We run small-parts stores in offices, clinics and light assembly halls. Staff spend hours carrying boxed items between shelves and benches. We need an indoor mobile robot with two arms and a camera head that drives to a shelf, takes an item in each hand and brings both to a bench. People will work beside it all day.

We own the robots and pay for every repair. Our technicians have hand tools and no lifting gear, so worn or damaged units should come off separately, and spares should be few and common to many places. The battery and the wheels matter most.

The robot must use our existing 48 V docks. Their two sprung contacts press on its front, on the centreline, 106 and 134 mm above the floor. Its wrists must take our tools, which have the ISO 9409-1-31.5-4-M5 face. Floors are dry and hard, with door sills and short ramps.

| Target | Limit |
|---|---|
| Output | 100 robots a year |
| Cost to build | US$30,000 at most |
| Width × length, arms hanging | 600 × 720 mm at most |
| Height, arms hanging, any working position | 1,800 mm at most |
| Mass | 95 kg at most |
| Load | 1.4 kg in each hand, arm fully stretched |
| Picking zone, hand level | 500 to 1,500 mm high, 350 mm ahead of the robot's front |
| Item width | up to 80 mm |
| Travel speed | at least 1.2 m/s |
| Ramps; sills | 6 degrees; 10 mm |
| Running time per charge | at least 3 h |
| Emergency stop | IEC 60947-5-5, 1.0 to 1.6 m above the floor |

# The design

**A metre of shelf height**

The picking zone settles the layout. The shoulders sit 220 mm behind the robot's front edge, so an item 350 mm ahead of that edge is 570 mm from the shoulder. The hand takes up 198 mm from wrist axis to pad centre, which leaves 372 mm. With fixed shoulders at 1,000 mm, the wrist must also reach 500 mm up or down: √(372² + 500²) = 623 mm from shoulder to wrist. If the shoulders travel from 693 to 1,390 mm, the worst case is the lowest shelf: √(372² + 193²) = 419 mm. I make the arm 461 mm to the wrist and let the chest ride 697 mm up and down.

The longer arm would hold its load 821 mm out where mine holds it at 659 mm, and the shoulder and elbow joints would pay for that. A telescopic column would park lower, but the height limit doesn't ask for it and it needs a second set of guides. A fixed mast 1,520 mm high is enough. The chest runs in front of it, and the head may rise past its top.

**Two uprights, one screw**

A single central column would be simpler, but its rails would sit close together. Two uprights put the rail seats 234 mm apart, which keeps the chest from turning when one arm pushes at a shelf. They are aluminium extrusions, open toward the middle so that a cutter reaches each rail seat. Strips and hatches close them to an 8 mm slot.

With both loaded arms held forward, the moment at the rails is about 76 N m: 21 from the payloads, 44 from the arms and 11 from chest and head. Each rail has two blocks 136 mm apart. The lift screw pulls 52 mm behind the right rail and adds 15 N m there, so a block sees up to (38 + 15) / 0.136 = 390 N fore and aft, which is little for a size 15 guide. The place to check is the carriage plate, necked to 6.4 mm where it passes the slots. Each neck twists under 38 N m at about 30 MPa, reckoned as a solid strip. But six M4 holes run into each and leave 1.2 mm walls; they must end short of it, or its fatigue be worked out. The plate's twist costs nearly 2 mm at the hands.

The lifted mass is about 29 kg, or 285 N. A 1.27 N m servo on a 10 mm lead gives 1.27 × 2π / 0.010 = 800 N, some 700 after losses. A ball screw runs back under load, so the motor has a brake. One screw in the right upright saves a second drive. It pulls 95 mm off centre, and the guides take the resulting 27 N m. The screw hangs from paired bearings in the top beam and floats at its foot. When the chest pushes down, the screw pushes up against the plate over these bearings, with 2,000 N at the lift's peak. That is 1,000 N at each of the plate's two screws, 7 mm outside the bearing. A plate 34 mm wide and 3 mm thick would bend, at 467 MPa beside its 24 mm hole. Mine is 42 mm wide and 4 mm thick and sees 1,000 × 7 / (18 × 4² / 6) = 146 MPa, where mild steel yields at 235. Preload bends it too, as the bearings stand 0.2 mm proud: it yields at 235 × 48 / 7 = 1,610 N a screw. Plate thickness and tightening torque have to be settled before release.

**Seven joints, three sizes**

Six joints would place the hand, but the elbow would then have no choice of position. Between shelf sides, with a second arm alongside, I want that choice, so each arm has seven.

Stretched level, the shoulder carries 1.4 × 9.81 × 0.659 = 9 N m of payload and about 13 N m of arm. That is 22 N m against 31 continuous. Elbow and upper-arm roll need up to 11 N m against 14. The three wrist joints need under 4 against 5. The brakes, at 0.6 and 0.1 N m before a 100:1 reducer, hold about 60 and 10 N m.

The cost aim and the repair bill point the same way here: one cartridge design in three sizes, four large, four medium and six small. Strain wave reducer, frameless motor, brake and encoders are bought. Housings, shafts and bearing plates are turned. A technician swaps the whole cartridge. Stator and bearings are bonded in, so wear there costs a new one. The links between them are milled from aluminium, with a pilot and a dowel at each output face. A toothed belt drives the wrist bend, so that motor sits above the wrist and keeps the hand short.

The tool flange has the required face, and a slip ring lets it turn without end. In the gripper, a lead screw moves a nut that rocks two parallelogram fingers open to 90 mm. At 200 N on the nut, each finger presses with at least 200 / 2 × 18 / 50 = 36 N before friction. Holding 1.4 kg takes 17 N at a friction of 0.4. Two bus servos of 1 N m continuous torque turn the head. One kilogram sitting 50 mm off its axis would ask half of that.

**Stopping without tipping**

Two driven wheels stand near the front and two castors at the rear, with the battery between the castors. Omnidirectional wheels would save turning, but they cost more and their small rollers dislike sills. The driven wheels ride on sprung swing arms, so both keep their grip.

A ramp of 6 degrees pulls an 88 kg laden robot with 90 N. Two hub motors of 6 N m on 70 mm radius give 171 N, and their brakes hold the same. That stops the robot at about 2 m/s², within 0.6 m from its 1.5 m/s on the level; down the ramp it takes 1.2 m. I estimate the centre of mass, with loaded arms held out at the top, at 672 mm high and 169 mm behind the axle. It would tip at 9.81 × 169 / 672 = 2.5 m/s², so stronger brakes would do harm. That margin is thin, so the controller lets it travel only with the chest down: the centre of mass then sits 697 × 29 / 88 = 230 mm lower, and it tips at 3.8 m/s². The motors' peak of 16 N m each could brake at 5.2, so the wheel driver must cap it.

**Fingers, hands and the stop**

Where the chest passes the mast I work to the 25 mm finger gap of ISO 13854. The chest's back slopes away at the top and leaves 29 mm at the arch. Its lower rim is bevelled and leaves 32 mm at the mast's foot. A 3 mm washer under the lower buffer sees to it that 25 mm remain even when all 10 mm of the buffer are flattened. Without the washer, the gap would fall below 25 mm after 7.6 mm of overrun. The picking zone can spare the 3 mm. A light barrier under the arch stops the lift when a hand holds on there. Nothing does at the foot, where a hand would need 100 mm; a barrier there is still to be designed. The stop button sits behind the mast at 1,360 mm, clear of the chest. Its two contacts each drop one of two contactors in series, which cut wheels, lift and arms; the head goes off with them.

**Skins for a hundred robots**

If a mould costs $10,000, it adds $100 to every robot in its first year. Only the two chest halves and the two aprons at the mast's foot are moulded, in aluminium tools. The base's hood is vacuum-formed in two halves. The skirts are rolled sheet. The mast's side covers are extruded. Its arch and flares and the shells of arms and head are printed in PA12 and painted, which needs no tool and allows bosses wherever a screw is wanted.

**Wires that turn**

An energy chain in the left upright takes three supply cables and one data pair to the chest. Each arm is one daisy chain of eight fine wires through the hollow shafts, held at both ends of every stretch that twists, so that no turn reaches a crimp.

**Building and mending**

Wheels, posts and nose go on the floor plate. The deck comes down with uprights and lift motor already on it. Carriage, screw and top beam are joined on the bench and lowered into the mast as one. Then come chest and arms, from the shoulder outward, and most covers last. For service, the battery slides out backward after four screws. With the front propped up a little, a wheel drops from its slot once a cap with two screws is off and its cable is untied and unplugged under the hood. Each half of the hood slides off by itself.

**Check against the brief**

The model below still lacks five things that protect people, and they hold up its release: a stop button within reach from the front, a brake release for the arms, a way to raise the chest after a stop, a hand guard at the mast's foot, and a safety-rated scanner or bumper that stops the wheels for people.

- Output: the processes suit 100 a year.
- Cost: not costed; quotes must be summed against US$30,000 before release. Shared cartridges, one lift screw, four moulds and printed covers serve it.
- Width and length: met, 516 × 642 mm over arms and isolator knob.
- Height: met, 1,520 mm at rest and about 1,615 mm with the chest up and the head nodding.
- Mass: 85 kg by estimate; to be weighed.
- Load: met on continuous joint torque. Arm stiffness is to be tested.
- Picking zone: met at both ends, using at most 419 of 461 mm.
- Item width: met, 90 mm.
- Speed: met, 1.5 m/s.
- Ramp: met, 171 N against 90 N.
- Sill: to be tested. Pulling both castors over 10 mm needs a tyre friction of about 0.6. If the tyres slip, larger castors are needed.
- Running time: met with a new pack, 960 Wh / 270 W = 3.6 h. Below 84% of that capacity it falls short, and the pack must be replaced.
- Stop button: height met, 1,360 mm; its order must name IEC 60947-5-5; reach from the front missed, as it sits behind the mast. A second one, wired in series, must go within reach from the front. Its place, clear of chest, head and arms, and the way of its cable have to be worked out.
- Dock: places met, with strips centred 106 and 134 mm up. The upper is plus; whether the docks match must be asked of the buyer. Tool face: met, both for tools that centre in the flange's 20 mm bore and for those that centre on its rim. The rim steps down from 42 to 40 mm, but only for the 6 mm next to the face, as the skirt round the reducer is too thin to lose any.

I accept some weak spots, but none that can hurt someone. The arms' brakes have no hand release, so a trapped person is freed by moving base or lift. But a freed lift sinks under its 285 N, on to anyone beneath, until it has a way to be raised. Moving base or lift doesn't free someone whom an arm has closed round, and this need is missed. It takes a brake release that works after a stop, one joint at a time; its supply has to be worked out. More than 190 mm below the rest height, the hands would meet the base, so the controller bends the elbows first. Beyond 116 degrees of wrist bend, the planner keeps the wrist camera clear of the forearm. The arms have no torque sensors, so the force of a bump against a person is still to be tested. The test must set speed and torque limits that meet ISO/TS 15066, even if picking slows.

design.py (build123d, millimetres) builds the pieces and their assembly, and ends with product, the parts list, where each made piece names the folder of its shop programs. Its other words: bodies: what moves as one, the first standing still; joins: how the copies of a body hold; joints: a tree, each at 0 in the pose drawn; stops: copies that meet at the end of a range; loops: pins that close a linkage; couples: gears, screws, belts and cables; rolls: how it runs on the floor; springs: their two ends; order: each copy with the way it comes from, and how far; show: about six seconds of the product at work; along: threaded on before the wire is fixed; bends: pressed aside as the other moves; yearly: how many are made in a year; spec: the ratings, loads, sizes and flows of such a product; drives: what moves each axis; tools: tool points with their payload; harnesses: wires and cables with their ends, holds and runs, cut to length. Part 1 of 6:

FILE: design.py
"""Dual-arm mobile manipulator: wheeled base, arched lift mast, chest, two seven-axis arms with grippers, camera head."""
import math
from dataclasses import dataclass
from functools import cache

from build123d import *


WALL = 2.5                                    # printed shells
DRAFT = 1                                     # degrees, on moulded covers
SHUT_OFF = 3                                  # degrees, on edges where the halves of a mould shut on each other
BLUNT_R, FEATHER = 0.45, 52                   # printed rims that would end sharper than this angle are rounded
EDGE_BREAK = 0.3                              # brushed on to the cut edges of pieces that are too long to tumble
LEAD_IN = 0.5                                 # chamfer on pilots and seats
SLIP = 0.04                                   # play of a pilot or a bonded seat
TIGHT = 0.02                                  # undersize of a pressed bore
BEARING_FIT = 0.01                            # interference of a pressed bearing ring
CLEAR = {2: 2.4, 2.5: 2.9, 2.9: 3.4, 3: 3.4, 4: 4.5, 5: 5.5, 6: 6.6, 10: 11}
COUNTERBORE = {2: 4.4, 2.5: 5.2, 2.9: 6.2, 3: 6.2, 4: 8, 5: 9.5}
BOSS_D, MOULDED_BOSS, PILOT_D, BOSS_GRIP = 9, 5.8, 2.3, 3          # shell bosses for 2.9 tapping screws

# ---- base
BASE_W, BASE_L, BASE_R = 480, 620, 70
SKIRT_Z, BAND_Z, COVER_Z, COVER_TOP = 50, 176, 222, 296
SKIRT_T, SKIRT_SEAM, SKIRT_OPEN = 2, 20, -232
VENT, VENTS = (60, 5), [(185, z) for z in range(130, 191, 15)]          # in each side
COVER_KNEE, COVER_INSET = 236, 36
COVER_T = 3.1                                 # a 4 mm sheet once it is formed
RECESS_W, RECESS_Y = 204, (-305, -281)
PANE_W, PANE_H, PANE_Y, PANE_Z = 114, 18, -281, 256
FLOOR_Z, FLOOR_TOP, DECK_Z, DECK_TOP = 52, 58, 208, 216
POST, POST_TAPS = 20, (85, 181)
SIDE_POST_X, SIDE_POST_Y = BASE_W / 2 - SKIRT_T - POST / 2, (-195, -20, 110)
BAY_X = 57                                                       # the posts at each side of the battery
REAR_POST = (BAY_X, BASE_L / 2 - SKIRT_T - POST / 2)
MAST_POSTS = [(92, -16), (BAY_X, 138)]
HOOD_SEAM, HOOD_SCREWS = 65, {-1: (20, -205), 1: (125, 240)}
PILLARS = [*HOOD_SCREWS.values(), (186, HOOD_SEAM)]
LIDAR_AT, REAR_LIDAR_AT, LIDAR_EARS, LIDAR_BODY, LIDAR_HOLE = (0, -252), (0, 240), 36, 16, 48
PILLAR_L = COVER_TOP - COVER_T - DECK_TOP
WHEEL_D, WHEEL_W, WHEEL_X, WHEEL_Y = 140, 48, 165, -235
SWING_X, SWING_HUB, PIVOT_Y, PIVOT_Z, PIVOT_D, BUMP, DROOP = (112, 136), 186, WHEEL_Y + 110, 76, 10, 2, 5
BLOCK_T, BLOCK_BOLTS = 16, 14
BLOCK_X = (SWING_X[0] - 1.2 - BLOCK_T / 2, SWING_HUB + 1.2 + BLOCK_T / 2)
WELL_X, WELL_Y = (110, 198), PIVOT_Y - 30
SPRING_AT, SPRING_SEAT, SPRING_L, SPRING_FREE, SPRING_D, SPRING_WIRE, SPRING_COILS = (124, PIVOT_Y - 75), 86, 60, 77, 20, 2.8, 9
SWING_TOP, BUMPER_AT, BUMPER = SPRING_SEAT + 2, (SPRING_AT[0], PIVOT_Y - 101), (20, 15)
AXLE_D, AXLE_FLATS, AXLE_COLLAR, AXLE_CAP, AXLE_SCREW = 14, 12, 4, (38, 8), 13          # the axle is clamped in a slot that opens downward
CASTER_AT, CASTER_D, CASTER_W, CASTER_H, CASTER_TRAIL, CASTER_SEAT = (142, 212), 125, 32, 155, 30, 50
NOSE_W, NOSE_Y, NOSE_TOP, DOCK_W, DOCK_Y = 272, (-298, -257), 150, 122, -308
NOSE_SCREWS, FENDER_SCREWS = [(95, -268), (60, -280)], [(208, -232), (226, -224)]
STRIP_W, STRIP_H, STRIP_T, STRIP_Z = 66, 17, 10, (134, 106)
STRIP_SCREWS, STRIP_TERMINAL = (-22, 8), 22
SWITCH_AT, SWITCH_DEPTH, SWITCH_KNOB, PANEL_HOLE = (-100, 180), 36, 24, 22.5
CAMERA, CAMERA_SCREW, BASE_CAMERA_Y, CAMERA_SPACER = (90, 25, 25), 22.5, -262, 27
POWER_BOARD, POWER_AT, POWER_HOLES, BOARD_T, SPACER = (140, 100), (0, -115), (65, 45), 1.6, 8
DECK_PORTS = [((0, 85), 44), ((60, -212), 28), ((-60, -212), 28), ((-100, -62), 28), ((-85, 205), 28), ((66, -37), 28)]
BATTERY, BATTERY_FACE = (88, 330, 120), (134, 140)               # it slides in from behind, between the castors
# Boxed units: place, size, and the ear holes about their middle
WHEEL_DRIVER = dict(name="Wheel driver", at=(160, -135), size=(60, 100, 30), ears=[(0, -58), (0, 58)])
BASE_COMPUTER = dict(name="Navigation computer", at=(-168, -135), size=(70, 100, 40), ears=[(0, -58), (0, 58)])
CONVERTER = dict(name="Converter", at=(-172, -10), size=(60, 74, 32), ears=[(0, -45), (0, 45)])
CONTACTORS = [dict(name="Contactor", at=(x, 8), size=(40, 50, 42), ears=[(0, -33), (0, 33)]) for x in (152, 196)]
SONARS = [dict(name="Sonar", at=(x, 60), size=(26, 46, 40), ears=[(0, -28), (0, 28)]) for x in (224, -224)]
SONAR_EYES = [(y, 26) for y in (-11, 11)]
EAR_T = 3

# ---- mast
HEIGHT, MAST_X, DARK_X, WINDOW_X, MAST_D = 1520, 130, 105, 70, 130
ARCH_R, LINER_R, LINER_TOP, WINDOW_TOP, WINDOW_R = 50, 22, 1499, 1468, 15
SILL_Z, SILL_R, TRIM_R, TRIM_PROUD = 305, 30, 18, 2
FOOT_TOP, FOOT_WALL, ARCH_Z, MAST_MID = 470, 3, 1440, MAST_D / 2
FOOT_ROWS = [(COVER_TOP, 1), (320, 0.74), (346, 0.47), (380, 0.19), (420, 0.04), (445, 0.008), (FOOT_TOP, 0)]          # height, share of the flare
FLARE_SIDE, FLARE_FRONT, FLARE_REAR, FLARE_R = 69, 266, 82, 14
APRON_TOE = 2.5                               # cut off the front edge, which would be too thin to fill
APRON_GAP = 1                                 # between the aprons, where the stubs of their gates stand
FLARE_SCREWS = {-1: [(165, -90), (165, 40)], 1: [(165, 90), (165, 145)]}
APRON_SCREWS = {-1: [(85, -205), (140, -215)], 1: [(95, 192)]}
WEB_X, UPRIGHT_WALL, UPRIGHT_FLANGE, UPRIGHT_STEP = (117, 124), 3, 14, 10
PORTS = [(x, y) for x in (77.5, 97.5) for y in (8, MAST_D - 8)]
BEAM_Z, BEAM_TOP, TRIM_SCREWS, ARCH_SCREW, LINER_SCREW = 1471, 1491, (520, 955, 1390), 1453, 40
RAIL_Y, RAIL_Z, RAIL_L, RAIL_PITCH, RAIL_H, GUIDE_H, GUIDE_HOLES = 34, 530, 940, 60, 12.5, 24, 13          # size 15 guide
RAIL_HOLES, RAIL_SEAT, GUIDE_THREAD = range(20, RAIL_L, RAIL_PITCH), 7.2, 6
RAIL_W, RAIL_LAND = 15, (2, 22)                                                   # the extruded land that the rail's seat and datum edge are milled from
SLOT_W, NECK_T, NECK_SPAN = 8, 6.4, (67, 76)                                      # no finger passes the slot; the carriage is necked to run in it
LINER_Z = WINDOW_TOP - 9                                                          # where the liner's corners run out
HATCH_Z, HATCH_Y, HATCH_PITCH, HATCH_ROWS = (480, LINER_Z), 3, 220, (9, MAST_D - 7)
HATCH_MID = sum(HATCH_Z) / 2
HATCH_SCREWS = [HATCH_MID + k * HATCH_PITCH for k in range(-2, 3)]
STOP_AT, STOP_POD, POD_SCREWS = (-88, 1360), (34, 42, 68), [(-9, 25), (9, -25)]   # 22 mm stop button, IEC 60947-5-5, behind the mast
RELEASE_AT = (STOP_AT[0], 1285)                                                   # the switch that frees the brakes of wheels or lift
BARRIER, BARRIER_AT, BARRIER_Z, BARRIER_SCREW, BARRIER_EYE = (8, 14, 28), (77.5, 21.5), WINDOW_TOP - 18, 3.5, 8          # a beam across the window; the lift stops in 7 mm
SCREW_AT, SCREW_LEAD, NUT_CIRCLE, SERVO_CIRCLE, RETAINER_SCREW = (95, 86), 10, 38, 70, 21
FOOT_BLOCK_Z, FOOT_BEARING_Z, FOOT_BEARING_BOLT = (276, 290), 280, 15
LIFT_DOWN, LIFT_UP, BUFFER_H, BUFFER_WASHER, BRACKET_T = 477, 220, 10, 3, 20          # the washer keeps 25 mm at the mast's foot when the lower buffer is flat
SHOE_X, SHOE_Z, SHOE_W, SHOE_END, SHOE_SINK = (83, 93), (1040, 1241), 36, 10, 5.4
GUIDE_Z, SHOE_SCREWS, CARRIAGE_Z, CARRIAGE_T, SHIM_T = (1074, 1210), range(1053, 1134, 16), (1044, 1142), 10, 0.5
SHOE_MID = sum(SHOE_X) / 2
STOP_TOP = SHOE_Z[0] - BRACKET_T - LIFT_DOWN - BUFFER_H - BUFFER_WASHER
LOW_BUFFER = (97.5, 22)                                                           # 20 mm behind the slot, ISO 13857
LIMIT_Y, LIMIT_T, LIMIT_GAP, FLAG_T = 58, 7, 2.5, 6
LIMIT_Z = (SHOE_Z[0] - LIFT_DOWN - 10, SHOE_Z[0] + LIFT_UP)
CHAIN_OUT, CHAIN_IN, CHAIN_R, CHAIN_L, CHAIN_END, CHAIN_WALL = (26, 12.5), (20, 10), 37, 520, 25, 1.5          # the energy chain hangs in a U under the left shoe
CHAIN_X, CHAIN_Y, CHAIN_Z, CHAIN_EAR = -88, (RAIL_Y, RAIL_Y + 2 * CHAIN_R), 835, [(-9, 10.5), (9, 10.5)]
LOOM_D, LOOM_PITCH = (4.2, 4.2, 4.2, 3.5), 4.7                                    # three supply cables and the data pair, side by side
LOOM_X = [(k - 1.5) * LOOM_PITCH for k in range(len(LOOM_D))]
DUCT_AT, DUCT_IN, DUCT_W, DUCT_FLANGE, DUCT_COMB = (-60, 994), (19.4, 4.8), 7, 5, 5          # centre of the bend in which the loom guide takes them through the slot
ACCESS_Z, COUPLING_Z, COUPLING_SCREWS = 252, 222, [(10.5, 6), (10.5, 34)]

# ---- chest and head
SHOULDER_X, ARM_Y, SHOULDER_Z = 200, -90, 1170
CHEST_Z, CHEST_X, CHEST_R, CHEST_NICK = (953, 1265), (92, 105), 42, 22
CHEST_FRONT = [(-180, 28), (-177, 26), (-171, 14), (-159, 4), (-142, 0)]          # depth, inset of the outline: raised panel, its bevelled border, round edge
CHEST_REAR = [(-34, 0), (-22, 2), (-14, 7), (-10, 14)]
CHEST_SLOPE = [(-10, 1198), (-39, CHEST_Z[1])]                        # the back slopes away, and leaves a finger 25 mm at the arch, ISO 13854
CHEST_BEVEL = [(-42, CHEST_Z[0]), (-10, 985)]                         # the back's lower rim leaves a finger 25 mm at the mast's foot, ISO 13854
SCOOP_X, SCOOP_Z = 55, 1232
CHEST_BOSSES = [(x * s, z) for x, z in ((61, 1239), (62, 984)) for s in (1, -1)]
STANDOFF_L = 70
STANDOFF_Y = ARM_Y + 1.2 - STANDOFF_L
SIDE_X, TAIL_Z, TAIL_SCREWS = (52, 62), (1046, 1140), range(1054, 1133, 26)
BULKHEAD_Y, BULKHEAD_Z, BULKHEAD_SCREWS = (-36, -28), (975, 1212), (1030, 1090)
CHEST_POSTS = [(x, 981) for x in (-30, 30)]
BACK_X, BACK_Y, BACK_Z, BACK_SCREWS = 67, 50, (992, WINDOW_TOP - LIFT_UP - 100), (1055, 1131)          # leaves a hand 100 mm under the arch, ISO 13854
MOUNT_D, MOUNT_FLANGE, MOUNT_CIRCLE, MOUNT_PILOT = 100, 122, 110, 88
MAIN_COMPUTER = dict(name="Main computer", at=(0, 1030), size=(96, 64, 50), ears=[(0, -40), (0, 40)])
HUB_BOARD, HUB_Z, HUB_HOLES, LOOM_PORT, LINK_PORT = (90, 56), 1124, (40, 23), (-26, 1080), (-30, 1015)
NECK_PLATE_Z, NECK_DISC_Z, NECK_COVER_SCREW, GOOSENECK_SCREWS = (1212, 1222), (1226, 1232), 21, (-18, 18)
NECK_ROWS = [(50, 1252), (41, 1263), (33, 1277), (30, 1298)]          # radius, height
HEAD, HEAD_R, HEAD_Z, EAR_SEAM = (144, 100, 96), 38, 1340, 67
HEAD_CORE = [size / 2 - HEAD_R for size in HEAD]                      # where the centres of its round edges meet
NECK_NOTCH_Z = 1271                                                   # the head's cable leaves the neck above it
VISOR, VISOR_R, EYE, EYE_BAND, EYE_Z = (128, 66), 24, (90, 31), 5, 6
EYE_Y, EYE_T, HOOD_WALL, HOOD_THROAT, GASKET_T, GASKET_GAP = -49.5, 2, 0.9, (73, 14), 3, 2          # a flat pane in a black hood, sealed to the camera
HEAD_BOSSES, HEAD_POSTS = [(-30, 36), (-30, -36), (30, -36)], [(-52.5, 2), (52.5, 2)]
FACE_BOARD, FACE_BOARD_EYE, FACE_BOARD_Y, FACE_BOARD_SCREW = (110, 36), (81, 22), -37, 51
YAW_SERVO_Z, CRADLE_SCREWS, PITCH_SERVO_X, HEAD_CAMERA_Y = 1207, [(-15.5, 22), (15.5, 22)], 6, -24
SERVO, SERVO_EARS, SERVO_SPLINE = (40, 21.4, 36), (-13, 33), 6        # bus servo, 51 over its ears
HORN_Z, HORN_ARM, HORN_R, HORN_SCREW = (1, 5), 5.5, 4.5, 7          # its two-armed horn
PITCH_PIN, CHEEK_X, CHEEK_SCREWS, HEAD_BEAM = 5, (-13.5, -7.5), [(-18, -20), (-26, -20)], (-31, -13.5, -27)          # the head's second bearing

# ---- arm, from the shoulder's centre: x outward, y to the rear
ARM_R, YOKE_Y, YOKE_DOME, NECK_X, LEAN_IN = 58, -40, 15, -65, 10
RING_Z, CUP_Z, CUP_DROP = (-112, -105), -170, 4
ELBOW_Y, ELBOW_Z, ELBOW_R, ELBOW_X, ELBOW_SEAM = -26, -238, 40, (-54, 8), -23          # forward offset
SEAM_W, SEAM_DEPTH, SHOULDER_CAP, ELBOW_CAP = 1.5, 0.8, (44, 52), 58          # seam lines: x of the two round the shoulder's end cap, diameter of the elbow's
FOREARM_TOP, FOREARM_Z, CUFF_R, CUFF_Z = -280, -325, 45, -380
FOREARM_ROWS = [(FOREARM_Z, 46, -46, 46, 2), (-310, 46, -46, 46, 2), (-295, 46, -47, 46, 2), (-279, 46, -52, 44, 2.2), (-262, 46, -62, 35, 2.8),
                (-240, 46, -68, 19, 3.6), (-221, 44, -63, 11, 3.8), (-208, 40, -54, 2, 3.8), (-200, 33, -42, -10, 3.5)]          # z, half width, front, rear, fullness
YOKE_NOTCH = (24, -233)
J1_X, J3_Z, J4_X, J5_Z, J6_Y, J6_Z, WRIST_Z, J7_Z = -62, -150, 29, -350, -43, -386, -461, -496          # output faces
OVAL_R, OVAL_TOP, BELT_COVER_Y, CABLE_COVER_Y = 31.5, -369, -74, 72
FORK_Y, FORK_R, FORK_WEB, LEG = (32, 40), 28, 18, 8
WRIST_R, WRIST_ENDS, TRUNNION_Y, TRUNNION_CIRCLE, LID_SCREW = 30, (-489, -434), 26.5, 18, 25.5
TRUNNION_TUBE, TRUNNION_END = (8, 12), 62                             # the wires take the wrist's turn along this tube
PULLEY_TEETH, PULLEY_D, BELT_W, BELT_T, BELT_Y, BELT_PLAY = 30, 46.6, 15, 1.7, -44.5, 0.5          # HTD 5M: 30 teeth and twice 75 make the belt's 300
PULLEY_FLANGE = (34, 51, 1)                                           # bore, outside, thickness
TAKE_UP, CLAMP_RING, CLAMP_Y, CAM_D, ECCENTRIC = 0.6, (55, 3), -39, 16, 1.5          # an eccentric slides the wrist drive this far each way to tension the belt
CAM_AT = (0, J6_Z - (CLAMP_RING[0] + CAM_D) / 2)
CAM_SCREW = (ECCENTRIC, CAM_AT[1])
FLANGE_D, FLANGE_Z, TOOL_CIRCLE, TOOL_PILOT, TOOL_RIM = 42, -507, 31.5, 20, (40, 6)      # ISO 9409-1-31.5-4-M5
SHOULDER_BOSSES, SHOULDER_POSTS, SHOULDER_EDGE = [(-46, 47), (-46, -47), (48, 0)], [(-57, 20), (-57, -20)], 30
WING_Y, WING_SCREWS = (-38, -31.5), [(x, z) for x in (-33.5, 33.5) for z in (-80, -97)]
SPINE = [(28, -47), (23, -49.5), (17, -52)]                           # half width and front of each step: the spine fills the yoke
WING_TOP, ELBOW_RIB, FOREARM_X = -68, (-30, -20), (24, 40)
ELBOW_BOSSES, ELBOW_POSTS, ELBOW_EDGE = [(34, -162), (-38, -162)], [(-3, -177), (-3, -189)], 20
FOREARM_POSTS, FOREARM_EDGE = [(30.5, -291), (30.5, -305)], 19
FOREARM_BOSSES = [(-32, -305, 0), (32, -208.5, ELBOW_Y)]
CUFF_SCREW, OVAL_SCREWS, CHEEK_SCREW, CHEEK_PIN = 16, {1: -412, -1: -436}, 12.5, 5
KEYHOLE, FLANGE_CLOCK = 25, 67.5                                      # slant of the forearm's wire groove and of the tool flange's dowel

# ---- gripper, from the tool flange
PALM, PALM_Z, ADAPTER_T, ADAPTER_FLAT = 21, -64, 11, 17
KNUCKLE = [(38, PALM_Z), (46, -87), (40, -96)]
KNUCKLE_T, PIN_X, PIN_Z, PIN_D = 12, (27, 39), -79, 3
LINK_L, LINK_T, LINK_SHUT, NUT_PIN, LEVER, OPENING = 50, 6, 26, 9, 22, 90
FINGER_T, TIP_Z, PAD, PAD_T = 16, -167, 30, 2
GRIP_MOTOR, GRIP_MOTOR_Z = (26, 33), (-62, -30)
GRIP_THRUST, GRIP_THRUST_Z = (4, 9, 4), -96.5                         # F4-9M under the tip of the lead screw, which the grip pulls down
CASE_SCREW, CASE_SCREW_Z, TAB_SCREW, TAB_SCREW_Z = 17, -52, 4.5, -7.2
WRIST_CAMERA, WRIST_CAMERA_Z, CAMERA_LEAD_Z = (75, 20, 25), -31, -22
LINK_OPEN = math.degrees(math.asin(OPENING / 2 / LINK_L - math.sin(math.radians(LINK_SHUT))))
LEVER_TILT = (LINK_SHUT + LINK_OPEN) / 2
NUT_STROKE = 2 * (PIN_X[0] - NUT_PIN) * math.tan(math.radians(LEVER_TILT))
NUT_Z = PIN_Z + NUT_STROKE / 2
FINGER_PINS = [(x - LINK_L * math.sin(math.radians(LINK_SHUT)), PIN_Z - LINK_L * math.cos(math.radians(LINK_SHUT))) for x in PIN_X]


# ---- joint cartridges: the output face is z = 0 and the motor lies below it
@dataclass(frozen=True)
class Core:
    """Shaft, brake, encoders and board, which joints of neighbouring sizes share."""
    tag: str
    bearing: tuple
    seat_d: float
    shaft_bore: float
    tube: tuple
    seal_d: float
    brake_d: float
    brake: float
    brake_circle: float
    ring_d: float
    skirt: tuple
    board_d: float
    board_circle: float
    screw: float
    brake_screw: float
    lead_r: float
    brake_lead_r: float
    plug_x: tuple


@dataclass(frozen=True)
class Size:
    """Reducer, motor and housing of one size of joint."""
    tag: str
    core: Core
    flange_d: float
    circle: float
    bolts: int
    bolt: float
    bolt_l: float
    nose_d: float
    nose: float
    reducer: float
    out_d: float
    out: float
    out_circle: float
    out_bolts: int
    out_bolt: float
    pilot_d: float
    plate: float
    rim: float
    body_d: float
    stator_d: float
    gap_d: float
    stator: float
    rated: float
    peak: float
    speed: float
    face_z = property(lambda j: -j.reducer - j.plate)
    rim_z = property(lambda j: j.face_z - j.rim)
    stator_z = property(lambda j: j.face_z - 2 - j.stator)
    wall_z = property(lambda j: j.stator_z - 1)
    brake_z = property(lambda j: j.wall_z - j.core.bearing[2] - 1)
    rings_z = property(lambda j: j.brake_z - j.core.brake)
    board_z = property(lambda j: j.rings_z - 7)
    hub_z = property(lambda j: -j.reducer - 2 - j.core.bearing[2])
    wave_z = property(lambda j: 2.2 - j.reducer)
    stack_screws = property(lambda j: [(s * j.circle / 2, 0) for s in (1, -1)])


ARM_CORE = Core("Arm", bearing=(15, 24, 5), seat_d=17.5, shaft_bore=11, tube=(8, 10), seal_d=21, brake_d=40, brake=11, brake_circle=34, ring_d=27,
                skirt=(43, 55.5), board_d=55, board_circle=49, screw=2.5, brake_screw=12, lead_r=22.5, brake_lead_r=17, plug_x=(16, -19.3))
WRIST_CORE = Core("Wrist", bearing=(12, 18, 4), seat_d=13.8, shaft_bore=9, tube=(7, 8), seal_d=16, brake_d=29, brake=8.5, brake_circle=24, ring_d=22,
                  skirt=(31, 41.5), board_d=41.5, board_circle=36.5, screw=2, brake_screw=10, lead_r=16.8, brake_lead_r=12.8, plug_x=(10.5, -14.9))
LARGE = Size("L", ARM_CORE, flange_d=80, circle=74, bolts=8, bolt=3, bolt_l=25, nose_d=66, nose=13, reducer=23, out_d=54, out=11, out_circle=42, out_bolts=6,
             out_bolt=4, pilot_d=22, plate=3.5, rim=4, body_d=66, stator_d=60, gap_d=36, stator=20, rated=31, peak=70, speed=180)
MEDIUM = Size("M", ARM_CORE, flange_d=70, circle=64, bolts=6, bolt=3, bolt_l=20, nose_d=56, nose=14, reducer=21, out_d=46, out=10, out_circle=36, out_bolts=4,
              out_bolt=4, pilot_d=20, plate=3, rim=4, body_d=56, stator_d=50, gap_d=30, stator=16, rated=14, peak=36, speed=225)
SMALL = Size("S", WRIST_CORE, flange_d=54, circle=48, bolts=6, bolt=2.5, bolt_l=16, nose_d=38, nose=11, reducer=16, out_d=31, out=7.5, out_circle=24, out_bolts=4,
             out_bolt=3, pilot_d=14, plate=2.5, rim=3, body_d=42, stator_d=38, gap_d=23, stator=13, rated=5, peak=11, speed=225)
BOARD_SCREWS, BRAKE_LEADS, PILOT_H, DOWEL_D = (50, 130, 270), 305, 2.5, 3          # angles about the joint
SHAFT_STEP, TUBE_STEP, TUBE_BUSH, STACK_SINK = 0.5, 0.15, 5, 2.1          # shoulders and the brake's flat, bush length, sunk heads
TUBE_RELIEF = 0.07                                                        # leaves 0.05 of play once pressing has closed the bush by 0.05
SLIP_RING_L = 24
ELBOW_LEG = (J4_X + MEDIUM.rim_z - LEG, J4_X + MEDIUM.rim_z)

# ---- plugs: their nets from pin 1 on, and where pin 1 lies on its board
LEAD_PITCH, FACE_PLUG, TIE_MOUNT, GROOVE = 2.6, (-20, 15.2), (9.5, 3.2), 10
CHAIN_NETS = ["+48V", "+48V", "GND", "GND", "CANH", "CANL", "CAMP", "CAMN"]
FUSED_CHAIN_NETS = ["+48V_A", "+48V_B", *CHAIN_NETS[2:]]
LOOM_NETS = ["+48V", "+48V", "GND", "GND", "+12V", "GND"]
STOP_NETS = ["LOOP", "RUN1", "LOOP", "RUN2"]
RELEASE_NETS, PACK_NETS = ["RELEASE", "FREE_WHEELS", "FREE_LIFT"], ["CANH", "CANL"]
MAST_NETS = ["+12V_STOP", "LOW", "+12V_STOP", "HIGH", "+12V_STOP", "GND", "BEAM", "BEAM_TEST"]
WHEEL_NETS, LIFT_NETS = ([unit, "GND", "CANH", "CANL", "RUN1", "RUN2", f"FREE_{unit}"] for unit in ("WHEELS", "LIFT"))
COIL_NETS = ["RUN1", "COIL1", "+12V_STOP", "MIRROR", "RUN2", "COIL2", "MIRROR", "OPEN"]
BASE_IO_NETS = ["+12V_BASE", "GND", "CANH", "CANL", "ENABLE1", "ENABLE2", "V_DRIVES", "OPEN", "RUN1", "RUN2", "LOW", "HIGH", "BEAM_TEST", "PRECHARGE", "CHARGE_ON", "V_DOCK"]
SERVO_NETS, USB_NETS = ["GND", "+12V_HEAD", "SERVO"], ["VBUS", "DM", "DP", "GND"]
HEAD_NETS = [*SERVO_NETS, *USB_NETS, "+12V_LIGHT", "LIGHT"]
CHEST_IO_NETS = [*[f"{net}_L" for net in CHAIN_NETS[4:]], "SERVO", *USB_NETS[:3], "DIM", *[f"{net}_R" for net in CHAIN_NETS[:3:-1]]]
POWER_PLUGS = dict(J1=(-3.6, 40), J2=(33, 40), J3=(48, 40), J4=(-58, 10), J5=(55, -19), J6=(36, -12), J7=(16, -12), J8=(-53, -41), J9=(-24, 41), J10=(-33, 1), J11=(-24, 28),
                   J12=(-50, 41), J13=(56, 26), J14=(10, -43), J15=(-62, 29))
HUB_PLUGS = dict(J1=(-32, -20), J8=(-22, -20), J9=(-12.5, -20), J2=(36, -5), J3=(-36, -5), J4=(36, -13), J5=(3, -20), J6=(-8, 22), J7=(-22, 22))


# =====================================================================================================================
# Sketches and features. A sketch across "x" has the coordinates (y, z), across "y" (x, z), across "z" (x, y).
# =====================================================================================================================
ADD, CUT, KEEP = Mode.ADD, Mode.SUBTRACT, Mode.INTERSECT
UNIT = {"x": Vector(1, 0, 0), "y": Vector(0, 1, 0), "z": Vector(0, 0, 1)}
X, Y, Z = UNIT.values()


def across(axis, at):
    return {"x": Plane.YZ.offset(at), "y": Plane.XZ.offset(-at), "z": Plane.XY.offset(at)}[axis]


def polar(r, degrees, at=(0, 0)):
    return at[0] + r * math.cos(math.radians(degrees)), at[1] + r * math.sin(math.radians(degrees))


def bolt_circle(d, count, at=(0, 0), clock=0):
    """Even holes that straddle the direction clock."""
    return [polar(d / 2, clock + (k + 0.5) * 360 / count, at) for k in range(count)]


def both(points):
    return [(s * p[0], *p[1:]) for p in points for s in (1, -1)]


def corners(u, v, at=(0, 0)):
    return [(at[0] + a * u, at[1] + b * v) for a in (1, -1) for b in (1, -1)]


def mirrored(half):
    """The right half of an outline, followed by its left."""
    return [*half, *[(-p[0], *p[1:]) for p in half[::-1]]]


def joined(arcs):
    """A face from corners, each a point or the start, middle and end of an arc."""
    edges = []
    for arc, following in zip(arcs, arcs[1:] + arcs[:1]):
        if len(arc) > 1:
            edges.append(Edge.make_three_point_arc(*arc) if len(arc) == 3 else Edge.make_line(*arc))
        if (following[0] - arc[-1]).length > 1e-6:
            edges.append(Edge.make_line(arc[-1], following[0]))
    return Face(Wire(edges))


def outline(points):
    """A polygon. A third number rounds that corner, or chamfers it if negative."""
    spots, arcs = [Vector(p[0], p[1]) for p in points], []
    for k, (p, here) in enumerate(zip(points, spots)):
        size = p[2] if len(p) > 2 else 0
        back, on = (spots[k - 1] - here).normalized(), (spots[(k + 1) % len(spots)] - here).normalized()
        if size > 0:
            half = math.acos(back.dot(on)) / 2
            reach = size / math.tan(half)
            arcs.append([here + back * reach, here + (back + on).normalized() * (size / math.sin(half) - size), here + on * reach])
        else:
            arcs.append([here - back * size, here - on * size] if size else [here])
    return joined(arcs)


def hull(circles):
    """A taut band round circles (u, v, radius), given anticlockwise."""
    leaves = [math.degrees(math.atan2(b[1] - a[1], b[0] - a[0]) - math.acos((a[2] - b[2]) / math.dist(a[:2], b[:2])))
              for a, b in zip(circles, circles[1:] + circles[:1])]
    return joined([[Vector(polar(c[2], leaves[k - 1] + (leaves[k] - leaves[k - 1]) % 360 * t, c)) for t in ((0, 0.5, 1) if c[2] else (0,))]
                   for k, c in enumerate(circles)])


def rect(u0, u1, v0, v1, r=0):
    return outline([(u0, v0, r), (u1, v0, r), (u1, v1, r), (u0, v1, r)])


def centred(w, h, r=0, at=(0, 0)):
    return rect(at[0] - w / 2, at[0] + w / 2, at[1] - h / 2, at[1] + h / 2, r)


def oval(a, b, r):
    return hull([(*a, r), (*b, r)])


def stadium(w, h, at=(0, 0)):
    return oval((at[0] - (w - h) / 2, at[1]), (at[0] + (w - h) / 2, at[1]), h / 2)


def disc(d, at=(0, 0)):
    return Face(Wire.make_circle(d / 2, Plane((at[0], at[1], 0))))


def pad(axis, a, b, sketch, mode=ADD):
    """Extrudes a sketch, or several, from a to b along the axis."""
    faces = [across(axis, a) * s for s in (sketch if isinstance(sketch, list) else [sketch])]
    extrude(faces, amount=b - a, dir=UNIT[axis], mode=mode)


def holes(axis, a, b, d, points):
    pad(axis, a, b, [disc(d, p) for p in points], CUT)


def bosses(axis, a, b, d, points):
    pad(axis, a, b, [disc(d, p) for p in points])


def drafted(length):
    return abs(length) * math.tan(math.radians(DRAFT))


def cones(axis, a, b, d, points, mode=CUT):
    """Holes or bosses of a moulding: d across at a, and wider toward b."""
    for p in points:
        turned([(0, a), (d / 2, a), (d / 2 + drafted(b - a), b), (0, b)], axis, p[:2], mode)


def turned(profile, axis="z", at=(0, 0), mode=ADD):
    """Revolves (radius, place along the axis) corners, or a sketch of them."""
    plane = across(axis, 0)
    origin = plane.from_local_coords(at)
    section = Plane(origin, x_dir=plane.x_dir, z_dir=plane.x_dir.cross(UNIT[axis]))
    revolve(section * (profile if isinstance(profile, Face) else outline(profile)), Axis(origin, UNIT[axis]), mode=mode)


def seat(axis, mouth, end, d, at=(0, 0)):
    """A fitted bore with a lead-in at its mouth."""
    inward = math.copysign(LEAD_IN, end - mouth)
    turned([(0, mouth), (d / 2 + LEAD_IN, mouth), (d / 2, mouth + inward), (d / 2, end), (0, end)], axis, at, CUT)


def counterbored(axis, mouth, floor, end, screw, points):
    holes(axis, mouth, end, CLEAR[screw], points)
    holes(axis, mouth, floor, COUNTERBORE[screw], points)


def countersunk(axis, mouth, end, screw, points):
    """For ISO 10642 heads."""
    head, hole = 1.12 * screw, CLEAR[screw] / 2
    for p in points:
        turned([(0, mouth), (head, mouth), (hole, mouth + math.copysign(head - hole, end - mouth)), (hole, end), (0, end)], axis, p, CUT)


def ring(bore, outside, a, b, axis="z", at=(0, 0), mode=ADD):
    turned([(bore / 2, a), (outside / 2, a), (outside / 2, b), (bore / 2, b)], axis, at, mode)


def creases(part, degrees):
    """The edges at which the part's faces turn by more than this angle, each with a point just under one face, where it turns most."""
    faces, found = {}, {}
    for face in part.faces():
        for edge in face.edges():
            faces.setdefault(edge, []).append(face)
    for edge, pair in faces.items():
        if len(pair) == 2 and edge.length > 0.01:
            turn = lambda spot: pair[0].normal_at(spot).get_angle(pair[1].normal_at(spot))
            spot = max((edge @ ((k + 0.5) / 20) for k in range(20)), key=turn)
            if turn(spot) > degrees:
                found[edge] = spot - pair[0].normal_at(spot) * 0.1
    return found


def blunt(part):
    """Rounds the feather edges that are left where a rim runs out aslant."""
    fillet([edge for edge, under in creases(part, 180 - FEATHER).items() if not part.is_inside(under)], BLUNT_R)


def brush(part, axis):
    """Breaks the rims of the part's two end faces along that axis."""
    ends = part.faces().sort_by(axis)
    chamfer(ends[0].outer_wire().edges() + ends[-1].outer_wire().edges(), EDGE_BREAK)


def other_hand(piece):
    with BuildPart() as p:
        add(piece)
        mirror(about=Plane.YZ, mode=Mode.REPLACE)
    return p.part


# =====================================================================================================================
# Skins: the outer bodies that shells are cut from. With a wall they give the room inside.
# =====================================================================================================================
def base_plan(inset=0):
    return centred(BASE_W - 2 * inset, BASE_L - 2 * inset, BASE_R - inset)


@cache
def cover_skin(wall=0, below=0):
    slant = math.hypot(1, (COVER_INSET - 1) / (COVER_TOP - COVER_KNEE))
    rise = (COVER_INSET - 1) / (COVER_TOP - COVER_KNEE)
    draft = 1 / (COVER_KNEE - COVER_Z)
    knee = COVER_KNEE - wall * (slant - 1) / (rise - draft)
    edge = outline([(0, COVER_Z - below), (BASE_R - wall + draft * below, COVER_Z - below), (BASE_R - wall - draft * (knee - COVER_Z), knee, 30 - wall),
                    (BASE_R - COVER_INSET - wall * (slant - rise), COVER_TOP - wall, 8 - wall), (0, COVER_TOP - wall)])
    x, y = BASE_W / 2 - BASE_R, BASE_L / 2 - BASE_R
    with BuildPart() as p:
        pad("z", COVER_Z - below, COVER_TOP - wall, rect(0, x, 0, y))
        pad("y", 0, y, Pos(x, 0) * edge)
        pad("x", 0, x, Pos(y, 0) * edge)
        revolve(across("y", y) * (Pos(x, 0) * edge), Axis((x, y, 0), (0, 0, 1)), 90)
        mirror(about=Plane.YZ)
        mirror(about=Plane.XZ)
    return p.part


@cache
def foot_skin(wall=0):
    with BuildPart() as p:
        loft([across("z", z - wall * (1.2 * min(1, 4 * t) - 0.2))
              * rect(wall - MAST_X - FLARE_SIDE * t, MAST_X + FLARE_SIDE * t - wall, wall - TRIM_PROUD - FLARE_FRONT * t,
                     MAST_D + TRIM_PROUD + FLARE_REAR * t - wall, TRIM_R + FLARE_R * t - wall) for z, t in FOOT_ROWS])
        side = WINDOW_X + wall - 1.5
        pad("y", -BASE_L, BASE_L, outline(mirrored([(side, SILL_Z - wall, SILL_R + wall), (side + drafted(200), SILL_Z + 200)])), CUT)
        if wall:
            fillet([edge for edge in creases(p.part, 35) if COVER_TOP < (edge @ 0.5).Z < FOOT_TOP], wall / 2)
    return p.part


def apron_zone(gap=0):
    """Seen from the front, the dark middle of the mast's foot."""
    edge = [Vector(DARK_X + (FLARE_SIDE + 8) * t + gap, z) for z, t in FOOT_ROWS]
    edge = [edge[0] + (edge[0] - edge[1]) * 0.2, *edge, edge[-1] + Vector(0, 10)]
    other = [Vector(-v.X, v.Y) for v in edge]
    return Face(Wire([Edge.make_spline(edge), Edge.make_line(edge[-1], other[-1]), Edge.make_spline(other[::-1]), Edge.make_line(other[0], edge[0])]))


@cache
def arch_skin(wall=0):
    with BuildPart() as p:
        pad("y", wall - TRIM_PROUD, MAST_D + TRIM_PROUD - wall, rect(wall - MAST_X, MAST_X - wall, ARCH_Z - 2 * ARCH_R, HEIGHT - wall, ARCH_R - wall))
        fillet(p.faces().filter_by(Axis.Y).edges(), TRIM_R - wall)
        split(bisect_by=across("z", ARCH_Z - wall))
    return p.part


def chest_section(y, inset, wall):
    wall += drafted(y - ARM_Y)
    low, high = (x - inset - wall for x in CHEST_X)
    top = CHEST_Z[1] - 0.2 * inset - wall
    return across("y", y) * outline(mirrored([(low, CHEST_Z[0] + 0.75 * inset + wall, CHEST_R - 0.7 * inset - wall), (high, CHEST_Z[1] - CHEST_NICK - 0.4 * wall, 10 - wall),
                                              (high - CHEST_NICK + 0.4 * inset + 0.6 * wall, top, 10 - wall)]))


def slanted(line):
    """The plane along x through two (y, z) corners."""
    foot, head = (Vector(0, *corner) for corner in line)
    return Plane(foot, z_dir=X.cross(head - foot))


@cache
def chest_skin(wall=0):
    front = [chest_section(y + wall * min(1, inset / 14), inset, wall) for y, inset in CHEST_FRONT]
    rear = [chest_section(y - wall * min(1, inset / 8), inset, wall) for y, inset in CHEST_REAR]
    with BuildPart() as p:
        loft(front[:3], ruled=True)
        loft(front[2:])
        loft([front[-1], chest_section(ARM_Y, 0, wall), rear[0]], ruled=True)
        loft(rear)
        loft([across("y", y) * outline(mirrored([(SCOOP_X - 11 + w, SCOOP_Z - w, 26 + w), (SCOOP_X + 4 + w, CHEST_Z[1] + 12)]))
              for y in (-200, ARM_Y, 0) for w in [wall + drafted(y - ARM_Y)]], ruled=True, mode=CUT)
        for line in (CHEST_SLOPE, CHEST_BEVEL):
            split(bisect_by=slanted(line).offset(wall))
        if wall == WALL:
            fillet(list(creases(p.part, 35)), wall / 2)
        elif not wall:
            fillet(p.faces().filter_by(slanted(CHEST_BEVEL)).edges(), 1.5 * WALL)
    return p.part


@cache
def neck_skin(wall=0):
    flare = [Vector(r - 1.2 * wall, z - 0.4 * wall) for r, z in NECK_ROWS]
    foot = NECK_PLATE_Z[1] + 2 - wall
    ends = [flare[-1], Vector(0, flare[-1].Y), Vector(0, foot), Vector(flare[0].X, foot), flare[0]]
    with BuildPart() as p:
        turned(Face(Wire([Edge.make_spline(flare), *[Edge.make_line(a, b) for a, b in zip(ends, ends[1:])]])))
        holes("x", -HEAD[0], HEAD[0], 110 + 2 * wall, [(0, HEAD_Z)])          # the head nods in this hollow
    return p.part


@cache
def head_skin(wall=0):
    with BuildPart() as p:
        Box(*[size - 2 * wall for size in HEAD])
        fillet(p.edges(), HEAD_R - wall)
    return p.part


@cache
def shoulder_skin(wall=0):
    r = ARM_R - wall
    with BuildPart() as p:
        turned([(0, NECK_X + wall), (r, NECK_X + wall, 5 - wall), (r, r, r), (0, r)], "x")
        pad("z", -70, 70, rect(NECK_X + 5 - wall, 70, -70, YOKE_Y + 1 + wall), CUT)          # the yoke swings over this face
    return p.part


@cache
def upper_arm_skin(wall=0):
    r, hollow = ARM_R - wall, ARM_R + 2.5 + wall
    with BuildPart() as saddle:
        pad("x", -90, 90, outline([(-hollow, -hollow, hollow), (80, -hollow), (80, 110), (-hollow, 110)]))
    with BuildPart() as swing:
        add([Rot(0, way * LEAN_IN, 0) * saddle.part for way in (1, -1)])
        pad("y", YOKE_Y + 0.2 * wall, -90, centred(300, 300), CUT)
    with BuildPart() as p:
        turned([(0, RING_Z[1] - wall), (r, RING_Z[1] - wall), (r, YOKE_DOME + r, r), (0, YOKE_DOME + r)])
        add(swing.part, mode=CUT)
    return p.part


@cache
def elbow_skin(wall=0):
    with BuildPart() as barrel:
        pad("x", ELBOW_X[0] + wall, ELBOW_X[1] - wall, disc(2 * (ELBOW_R - wall), (ELBOW_Y, ELBOW_Z)))
        fillet(barrel.edges().filter_by(GeomType.CIRCLE).sort_by(Axis.X)[0], 9 - wall)
    with BuildPart() as neck:
        pad("x", ELBOW_X[0] + 3 + wall, ELBOW_X[1] - wall,
            outline([(ELBOW_Y - 12 + wall, ELBOW_Z), (ELBOW_Y + ELBOW_R - 1 - wall, ELBOW_Z), (36 - wall, CUP_Z + 10), (ELBOW_Y - 12 + wall, CUP_Z + 10)]))
        fillet(neck.edges().group_by(Axis.X)[0].filter_by(Axis.Y, reverse=True), 24 - wall)
    with BuildPart() as p:
        turned([(0, CUP_Z + wall), (ARM_R - wall, CUP_Z + wall, 7 - wall), (ARM_R - wall, RING_Z[0] - 1 + wall), (0, RING_Z[0] - 1 + wall)])
        add([neck.part, barrel.part])
    return p.part


def full_ellipse(half, front, rear, n):
    power = lambda v: math.copysign(abs(v) ** (2 / n), v)
    spots = [polar(1, 195 + 15 * k + 7.5) for k in range(24)]
    return Face(Wire([Edge.make_spline([Vector(half * power(u), (front + rear + (rear - front) * power(v)) / 2) for u, v in spots], periodic=True, parameters=list(range(25)))]))


@cache
def forearm_skin(wall=0):
    sink = lambda z: wall * (1 if z == FOREARM_Z else max(0, (z - ELBOW_Z) / 38))
    inner = ELBOW_X[1] + 1 + wall
    with BuildPart() as p:
        loft([across("z", z - sink(z)) * full_ellipse(half - wall, front + wall, rear - wall, n) for z, half, front, rear, n in FOREARM_ROWS])
        pad("y", -90, 90, outline([(-60, FOREARM_TOP - wall), (inner, FOREARM_TOP - wall), (inner, YOKE_NOTCH[1] - wall), (YOKE_NOTCH[0] + wall, YOKE_NOTCH[1] - wall),
                                   (YOKE_NOTCH[0] + wall, CUP_Z), (-60, CUP_Z)]), CUT)
        pad("x", -60, inner, outline([(-60, FOREARM_TOP - wall - 6), (-41, FOREARM_TOP - wall), (-60, FOREARM_TOP)]), CUT)          # clears the elbow when fully bent
    return p.part


@cache
def cuff_skin(wall=0):
    top = FOREARM_Z - 0.8 + wall
    with BuildPart() as p:
        turned([(0, CUFF_Z + wall), (CUFF_R - wall, CUFF_Z + wall, 8 - wall), (CUFF_R - wall, top), (0, top)])
        pad("y", 0.4 - FORK_Y[0] - wall, FORK_Y[0] - 0.4 + wall, oval((0, J6_Z), (0, OVAL_TOP), OVAL_R - 0.3 - wall))
    return p.part


@cache
def oval_skin(face, wall=0):
    """The grey cover over one leg of the wrist fork."""
    way = math.copysign(1, face)
    with BuildPart() as p:
        pad("y", way * (FORK_Y[0] - wall), face - way * wall, oval((0, WRIST_Z), (0, OVAL_TOP), OVAL_R - wall))
        fillet(p.faces().sort_by(Axis.Y)[0 if face < 0 else -1].edges(), (22 if face < 0 else 12) - wall)
    return p.part


# =====================================================================================================================
# Standard parts
# =====================================================================================================================
CAP_HEAD = {2: (3.8, 1.5), 2.5: (4.5, 2), 3: (5.5, 2.5), 4: (7, 3), 5: (8.5, 4), 6: (10, 5), 10: (16, 8)}          # head, key


def key_socket(flats, a, b):
    pad("z", a, b, outline([polar(flats / math.sqrt(3), 60 * k) for k in range(6)]), CUT)

def shank(d, length):
    return [(0, -length), (d / 2, -length, -0.12 * d)]


def make_cap_screw(d, length):
    head, key = CAP_HEAD[d]
    with BuildPart() as p:
        turned([*shank(d, length), (d / 2, 0), (head / 2, 0), (head / 2, d, -0.1 * d), (0, d)])
        key_socket(key, d, 0.45 * d)
    return p.part


def make_button_screw(d, length):
    with BuildPart() as p:
        turned([*shank(d, length), (d / 2, 0), (0.95 * d, 0), (0.95 * d, 0.08 * d), (0.86 * d, 0.22 * d), (0.39 * d, 0.55 * d), (0, 0.55 * d)])
        key_socket(0.625 * d, 0.55 * d, 0.2 * d)
    return p.part


def make_countersunk_screw(d, length):
    with BuildPart() as p:
        turned([*shank(d, length), (d / 2, -0.62 * d), (1.12 * d, 0), (0, 0)])
        key_socket(0.625 * d, 0, -0.44 * d)
    return p.part


def make_set_screw(d, length):
    with BuildPart() as p:
        turned([*shank(d, length), (d / 2, 0), (0, 0)])
        key_socket(d / 2, 0, -0.5 * d)
    return p.part


def make_tapping_screw(d, length):
    with BuildPart() as p:
        turned([(0, -length), (0.1 * d, -length), (d / 2, 0.8 * d - length), (d / 2, 0), (0.95 * d, 0), (0.95 * d, 0.48 * d), (0.62 * d, 0.83 * d), (0, 0.83 * d)])
        for w, h in ((d, 0.2 * d), (0.2 * d, d)):
            pad("z", 0.83 * d, 0.38 * d, centred(w, h), CUT)
    return p.part


def make_pin(d, length):
    with BuildPart() as p:
        turned([(0, 0), (d / 2, 0, -0.08 * d), (d / 2, length, -0.08 * d), (0, length)])
    return p.part


def make_sleeve(bore, outside, length):
    with BuildPart() as p:
        ring(bore, outside, 0, length)
    return p.part


def make_wheel_buffer():
    d, h = BUMPER
    with BuildPart() as p:
        turned([(0, -12), (3, -12), (3, 0), (d / 2, 0), (d / 2, h, 1), (0, h)])
    return p.part


def make_nut(d, flats, height):
    with BuildPart() as p:
        pad("z", 0, height, outline([polar(flats / math.sqrt(3), 60 * k) for k in range(6)]))
        holes("z", 0, height, d, [(0, 0)])
    return p.part


def make_bearing_ring(bore, outside, width, inner):
    track, face = bore / 2 + 0.16 * (outside - bore) + (0 if inner else 0.05), (bore if inner else outside) / 2
    with BuildPart() as p:
        turned([(face, 0), (track, 0), (track, 0.4 * width), (track + 0.1 * width, 0.5 * width), (track, 0.6 * width), (track, width), (face, width)])
    return p.part


PLUG_SIZES = {"XT60": (15.5, 7.4, 8), "XT30": (10.2, 5.2, 6), "Micro-Fit 2x5": (15.9, 6.9, 6), "Mini-Fit 2x4": (18, 9.6, 9), "JST GH 3": (5, 4.2, 3), "JST GH 4": (6.2, 4.2, 3), "PicoBlade 4": (6.3, 3.2, 2.8),
              **{f"JST VH {n}": (3.96 * n, 8.5, 7) for n in (3, 7)}, **{f"JST XH {n}": (2.3 + 2.5 * n, 5.7, 5) for n in (2, 16)},
              **{f"JST PH {n}": (1.8 + 2 * n, 4.5, 4.5) for n in (3, 4, 6, 13)}}          # width, height, depth
# Sockets of the bought units: plug, middle of the mouth, way out, row of pins
SOCKETS = {"Battery": [("XT60", (-20, -BATTERY[1], 85), -Y, X), ("JST XH 2", (15, -BATTERY[1], 85), -Y, X)],
           "Wheel driver": [("JST VH 7", (-30, -8, 13), -X, -Y), ("Micro-Fit 2x5", (-15, -50, 16), -Y, X), ("Micro-Fit 2x5", (15, -50, 16), -Y, X)],
           "Navigation computer": [("JST XH 16", (35, -24, 20), X, Y), ("JST PH 4", (15, -50, 20), -Y, X), ("JST GH 4", (-12, -50, 20), -Y, X),
                                   ("JST GH 3", (35, 4, 20), X, Y), ("JST PH 4", (35, 16, 20), X, Y), ("JST PH 6", (35, 35, 20), X, Y)],
           "Sonar": [("JST PH 3", (-13, 0, 20), -X, Y)],
           "Converter": [("JST VH 3", (30, -20, 14), X, -Y)],
           "Contactor": [("XT30", (-8, -25, 34), -Y, X), ("JST PH 4", (9, -25, 18), -Y, X)],
           "Main computer": [("JST XH 2", (38, 32, 30), Y, X), ("JST PH 13", (14, 32, 30), Y, X), ("JST GH 3", (LINK_PORT[0], LINK_PORT[1] - MAIN_COMPUTER["at"][1], 0), -Z, X)],
           "Lift motor": [("Mini-Fit 2x4", (0, -30, -110), -Y, X)],
           "Lidar": [("JST PH 4", (0, 28, 9), Y, X)],
           "Depth camera": [("JST GH 4", (-34, CAMERA[1] / 2, 0), Y, X)],
           "Head servo": [("JST PH 3", (-10, 0, -28), -X, Y)],
           "Gripper motor": [("PicoBlade 4", (0, -5, GRIP_MOTOR_Z[1]), Z, X)],
           "Wrist camera": [("PicoBlade 4", (0, PALM, CAMERA_LEAD_Z), -Y, X)]}


def sockets(unit):
    for kind, at, out, row in SOCKETS[unit]:
        w, h, depth = PLUG_SIZES[kind]
        extrude(Plane(at, x_dir=row, z_dir=out) * centred(w + 0.3, h + 0.3), amount=depth, dir=-out, mode=CUT)


def make_tie_mount():
    side, h = TIE_MOUNT
    with BuildPart() as p:
        pad("z", 0, 1, centred(side, side, 1))
        pad("z", 1, h, centred(6, 4))
        pad("y", -side, side, rect(-1.5, 1.5, 1, 2.2), CUT)
    return p.part


def make_boxed_unit(unit):
    """A driver, converter, contactor, sonar or computer, on its mounting ears."""
    w, length, h = unit["size"]
    reach = max(y for _, y in unit["ears"]) + 5
    with BuildPart() as p:
        pad("z", 0, h, centred(w, length, 4))
        pad("z", 0, EAR_T, centred(w - 12, 2 * reach, 3))
        holes("z", 0, EAR_T, CLEAR[4], unit["ears"])
        if unit in SONARS:
            holes("x", w / 2, w / 2 - 1, 16, SONAR_EYES)          # sender and receiver
        elif unit not in CONTACTORS:
            pad("z", h, h - 5, [centred(4, length + 2, at=(x, 0)) for x in range(-24, 25, 8)], CUT)          # cooling fins
        sockets(unit["name"])
    return p.part


def make_battery():
    """A drawer pack: the back of its face plate is y = 0."""
    w, length, h = BATTERY
    with BuildPart() as p:
        pad("y", -length, 0, rect(-w / 2, w / 2, 0, h, 4))
        chamfer(p.faces().sort_by(Axis.Y)[0].edges(), 2)
        pad("y", 0, EAR_T, centred(*BATTERY_FACE, 8, (0, h / 2 + 4)))
        pad("y", EAR_T, -20, stadium(70, 26, (0, h - 30)), CUT)          # grip
        holes("y", 0, EAR_T, 5, both([(BAY_X, z - FLOOR_TOP) for z in POST_TAPS]))
        sockets("Battery")
    return p.part


def make_depth_camera():
    w, depth, h = CAMERA
    with BuildPart() as p:
        pad("y", -depth / 2, depth / 2, stadium(w, h))
        holes("y", -depth / 2, 0.6 - depth / 2, 9, [(x, 0) for x in (-28, -14, 8, 28)])          # lenses and projector
        holes("z", -h / 2, 8 - h / 2, 3, both([(CAMERA_SCREW, 0)]))
        sockets("Depth camera")
    return p.part


def make_grommet(hole):
    with BuildPart() as p:
        r, t = hole / 2, DECK_TOP - DECK_Z
        turned([(r - 2, -1.5, 1), (r + 3, -1.5), (r + 3, 0), (r, 0), (r, t), (r + 3, t), (r + 3, t + 1.5), (r - 2, t + 1.5, 1)])
    return p.part


# =====================================================================================================================
# Base
# =====================================================================================================================
POSTS = both([*[(SIDE_POST_X, y) for y in SIDE_POST_Y], REAR_POST, *MAST_POSTS])
BLOCK_HOLES = both([(x, PIVOT_Y + y) for x in BLOCK_X for y in (-BLOCK_BOLTS, BLOCK_BOLTS)])
LIDAR_HOLES, REAR_LIDAR_HOLES = (both([(LIDAR_EARS, y)]) for _, y in (LIDAR_AT, REAR_LIDAR_AT))
AXLE_HOLES, AXLE_UNDER = [(sum(SWING_X) / 2, WHEEL_Y + y) for y in (-AXLE_SCREW, AXLE_SCREW)], (WHEEL_D - AXLE_FLATS) / 2


def ear_holes(unit):
    return [(unit["at"][0] + x, unit["at"][1] + y) for x, y in unit["ears"]]


def make_floor_plate():
    side, rear, edge = BASE_W / 2 - SKIRT_T - 0.5, BASE_L / 2 - SKIRT_T - 0.5, BAY_X + POST / 2 + 3
    notch, waist = SWING_X[0] - 21, BATTERY[0] / 2 + 2          # the motor's cable sinks into the notch as the wheel droops
    well = [(WELL_X[0], -290, 8), (WELL_X[0], WHEEL_Y - 22, 2), (notch, WHEEL_Y - 12, 4), (notch, WHEEL_Y + 12, 4), (WELL_X[0], WHEEL_Y + 22, 2),
            (WELL_X[0], WELL_Y, 1), (WELL_X[1], WELL_Y, 4), (WELL_X[1], -244, 3), (side, -244, 3)]
    motor = [(SCREW_AT[0] + x, SCREW_AT[1] + y, 5) for x, y in ((33, 26), (33, -33), (-33, -33), (-33, 33))]          # the lift motor comes out through here
    bay = [(side, 124, 3), (190, 124, 10), (175, motor[0][1], 10), *motor, (edge, 126, 3), (edge, 146, 10), (waist, 185, 40), (waist, 240, 40), (edge, 280, 10)]          # the castor swivels in it
    with BuildPart() as p:
        pad("z", FLOOR_Z, FLOOR_TOP, outline(mirrored([*well, *bay, (edge, rear, 3)])))
        brush(p.part, Axis.Z)
        holes("z", FLOOR_Z, FLOOR_TOP, CLEAR[6], POSTS + BLOCK_HOLES)
        holes("z", FLOOR_Z, FLOOR_TOP, CLEAR[4], LIDAR_HOLES)
        holes("z", FLOOR_Z, FLOOR_TOP, CLEAR[2.9], both(NOSE_SCREWS + FENDER_SCREWS))
    return p.part


def make_deck_plate():
    with BuildPart() as p:
        pad("z", DECK_Z, DECK_TOP, base_plan(SKIRT_T + 0.7))
        holes("z", DECK_Z, DECK_TOP, CLEAR[6], POSTS + both(PORTS + [SPRING_AT, BUMPER_AT]))
        holes("z", DECK_Z, DECK_TOP, CLEAR[10], both([CASTER_AT]))
        holes("z", DECK_Z, DECK_TOP, CLEAR[4], both(PILLARS))
        holes("z", DECK_Z, DECK_TOP, CLEAR[3], both([(CAMERA_SCREW, BASE_CAMERA_Y)]))
        holes("z", DECK_Z, DECK_TOP, 4, [h for unit in (WHEEL_DRIVER, BASE_COMPUTER, CONVERTER, *CONTACTORS, *SONARS) for h in ear_holes(unit)])
        holes("z", DECK_Z, DECK_TOP, 3, corners(*POWER_HOLES, POWER_AT))
        holes("z", DECK_Z, DECK_TOP, 50.4, [SCREW_AT])          # pilot of a 60 mm servo frame
        holes("z", DECK_Z, DECK_TOP, 5, bolt_circle(SERVO_CIRCLE, 4, SCREW_AT))
        for at, d in DECK_PORTS:
            holes("z", DECK_Z, DECK_TOP, d, [at])
    return p.part


def make_post():
    with BuildPart() as p:
        pad("z", FLOOR_TOP, DECK_Z, centred(POST, POST))
        holes("z", FLOOR_TOP, FLOOR_TOP + 14, 6, [(0, 0)])
        holes("z", DECK_Z, DECK_Z - 14, 6, [(0, 0)])
        holes("x", -POST, POST, 4, [(0, z) for z in POST_TAPS])
    return p.part


def make_pillar():
    with BuildPart() as p:
        pad("z", 0, PILLAR_L, disc(12))
        holes("z", 0, 13, 4, [(0, 0)])
        holes("z", PILLAR_L, PILLAR_L - 13, 4, [(0, 0)])
    return p.part


def make_caster_post():
    with BuildPart() as p:
        turned([(0, CASTER_H), (CASTER_SEAT / 2, CASTER_H, -1), (CASTER_SEAT / 2, DECK_Z, -1), (0, DECK_Z)])
        holes("z", CASTER_H, CASTER_H + 22, 10, [(0, 0)])
        holes("z", DECK_Z, DECK_Z - 22, 10, [(0, 0)])
    return p.part


def make_spring_post():
    tip, shoulder = SPRING_SEAT + 20, SPRING_SEAT + SPRING_L
    with BuildPart() as p:
        turned([(0, tip), (6.8, tip, -1), (6.8, shoulder, 0.5), (11, shoulder, -LEAD_IN), (11, DECK_Z, -LEAD_IN), (0, DECK_Z)])
        holes("z", DECK_Z, DECK_Z - 14, 6, [(0, 0)])
    return p.part


def make_buffer_post():
    foot = SWING_TOP + BUMPER[1]
    with BuildPart() as p:
        turned([(0, foot), (BUMPER[0] / 2, foot, -LEAD_IN), (BUMPER[0] / 2, DECK_Z, -LEAD_IN), (0, DECK_Z)])
        holes("z", foot, foot + 16, 6, [(0, 0)])
        holes("z", DECK_Z, DECK_Z - 16, 6, [(0, 0)])
    return p.part


def make_swing_arm():
    pivot, front, jaw = (PIVOT_Y, PIVOT_Z), WHEEL_Y - AXLE_CAP[0] / 2, AXLE_UNDER + 0.3          # the axle stands proud of the jaws, so the cap squeezes it
    droop = math.radians(DROOP)
    under = PIVOT_Z - (PIVOT_Z - FLOOR_TOP) * math.cos(droop) + (PIVOT_Y - WELL_Y) * math.sin(droop)          # meets the floor plate at full droop
    with BuildPart() as p:
        pad("x", SWING_X[0], SWING_HUB, outline([(front, jaw, 1), (WHEEL_Y + 25, jaw, 20), (WELL_Y - 15, under, 40), (PIVOT_Y + 12, under, 8),
                                                 (PIVOT_Y + 12, SWING_TOP, 8), (front, SWING_TOP, 6)]))
        pad("z", 0, 100, rect(SWING_X[1], 250, -300, PIVOT_Y - 14, 10), CUT)
        pad("x", *SWING_X, rect(WHEEL_Y - AXLE_D / 2 - 0.1, WHEEL_Y + AXLE_D / 2 + 0.1, 0, AXLE_UNDER + AXLE_FLATS, 3.2), CUT)
        holes("z", jaw, jaw + 14.5, 5, AXLE_HOLES)
        seat("x", SWING_X[0], 150, 14, pivot)
        seat("x", SWING_HUB, 150, 14, pivot)
        holes("z", SPRING_SEAT, 100, SPRING_D + 0.6, [SPRING_AT])
    return p.part
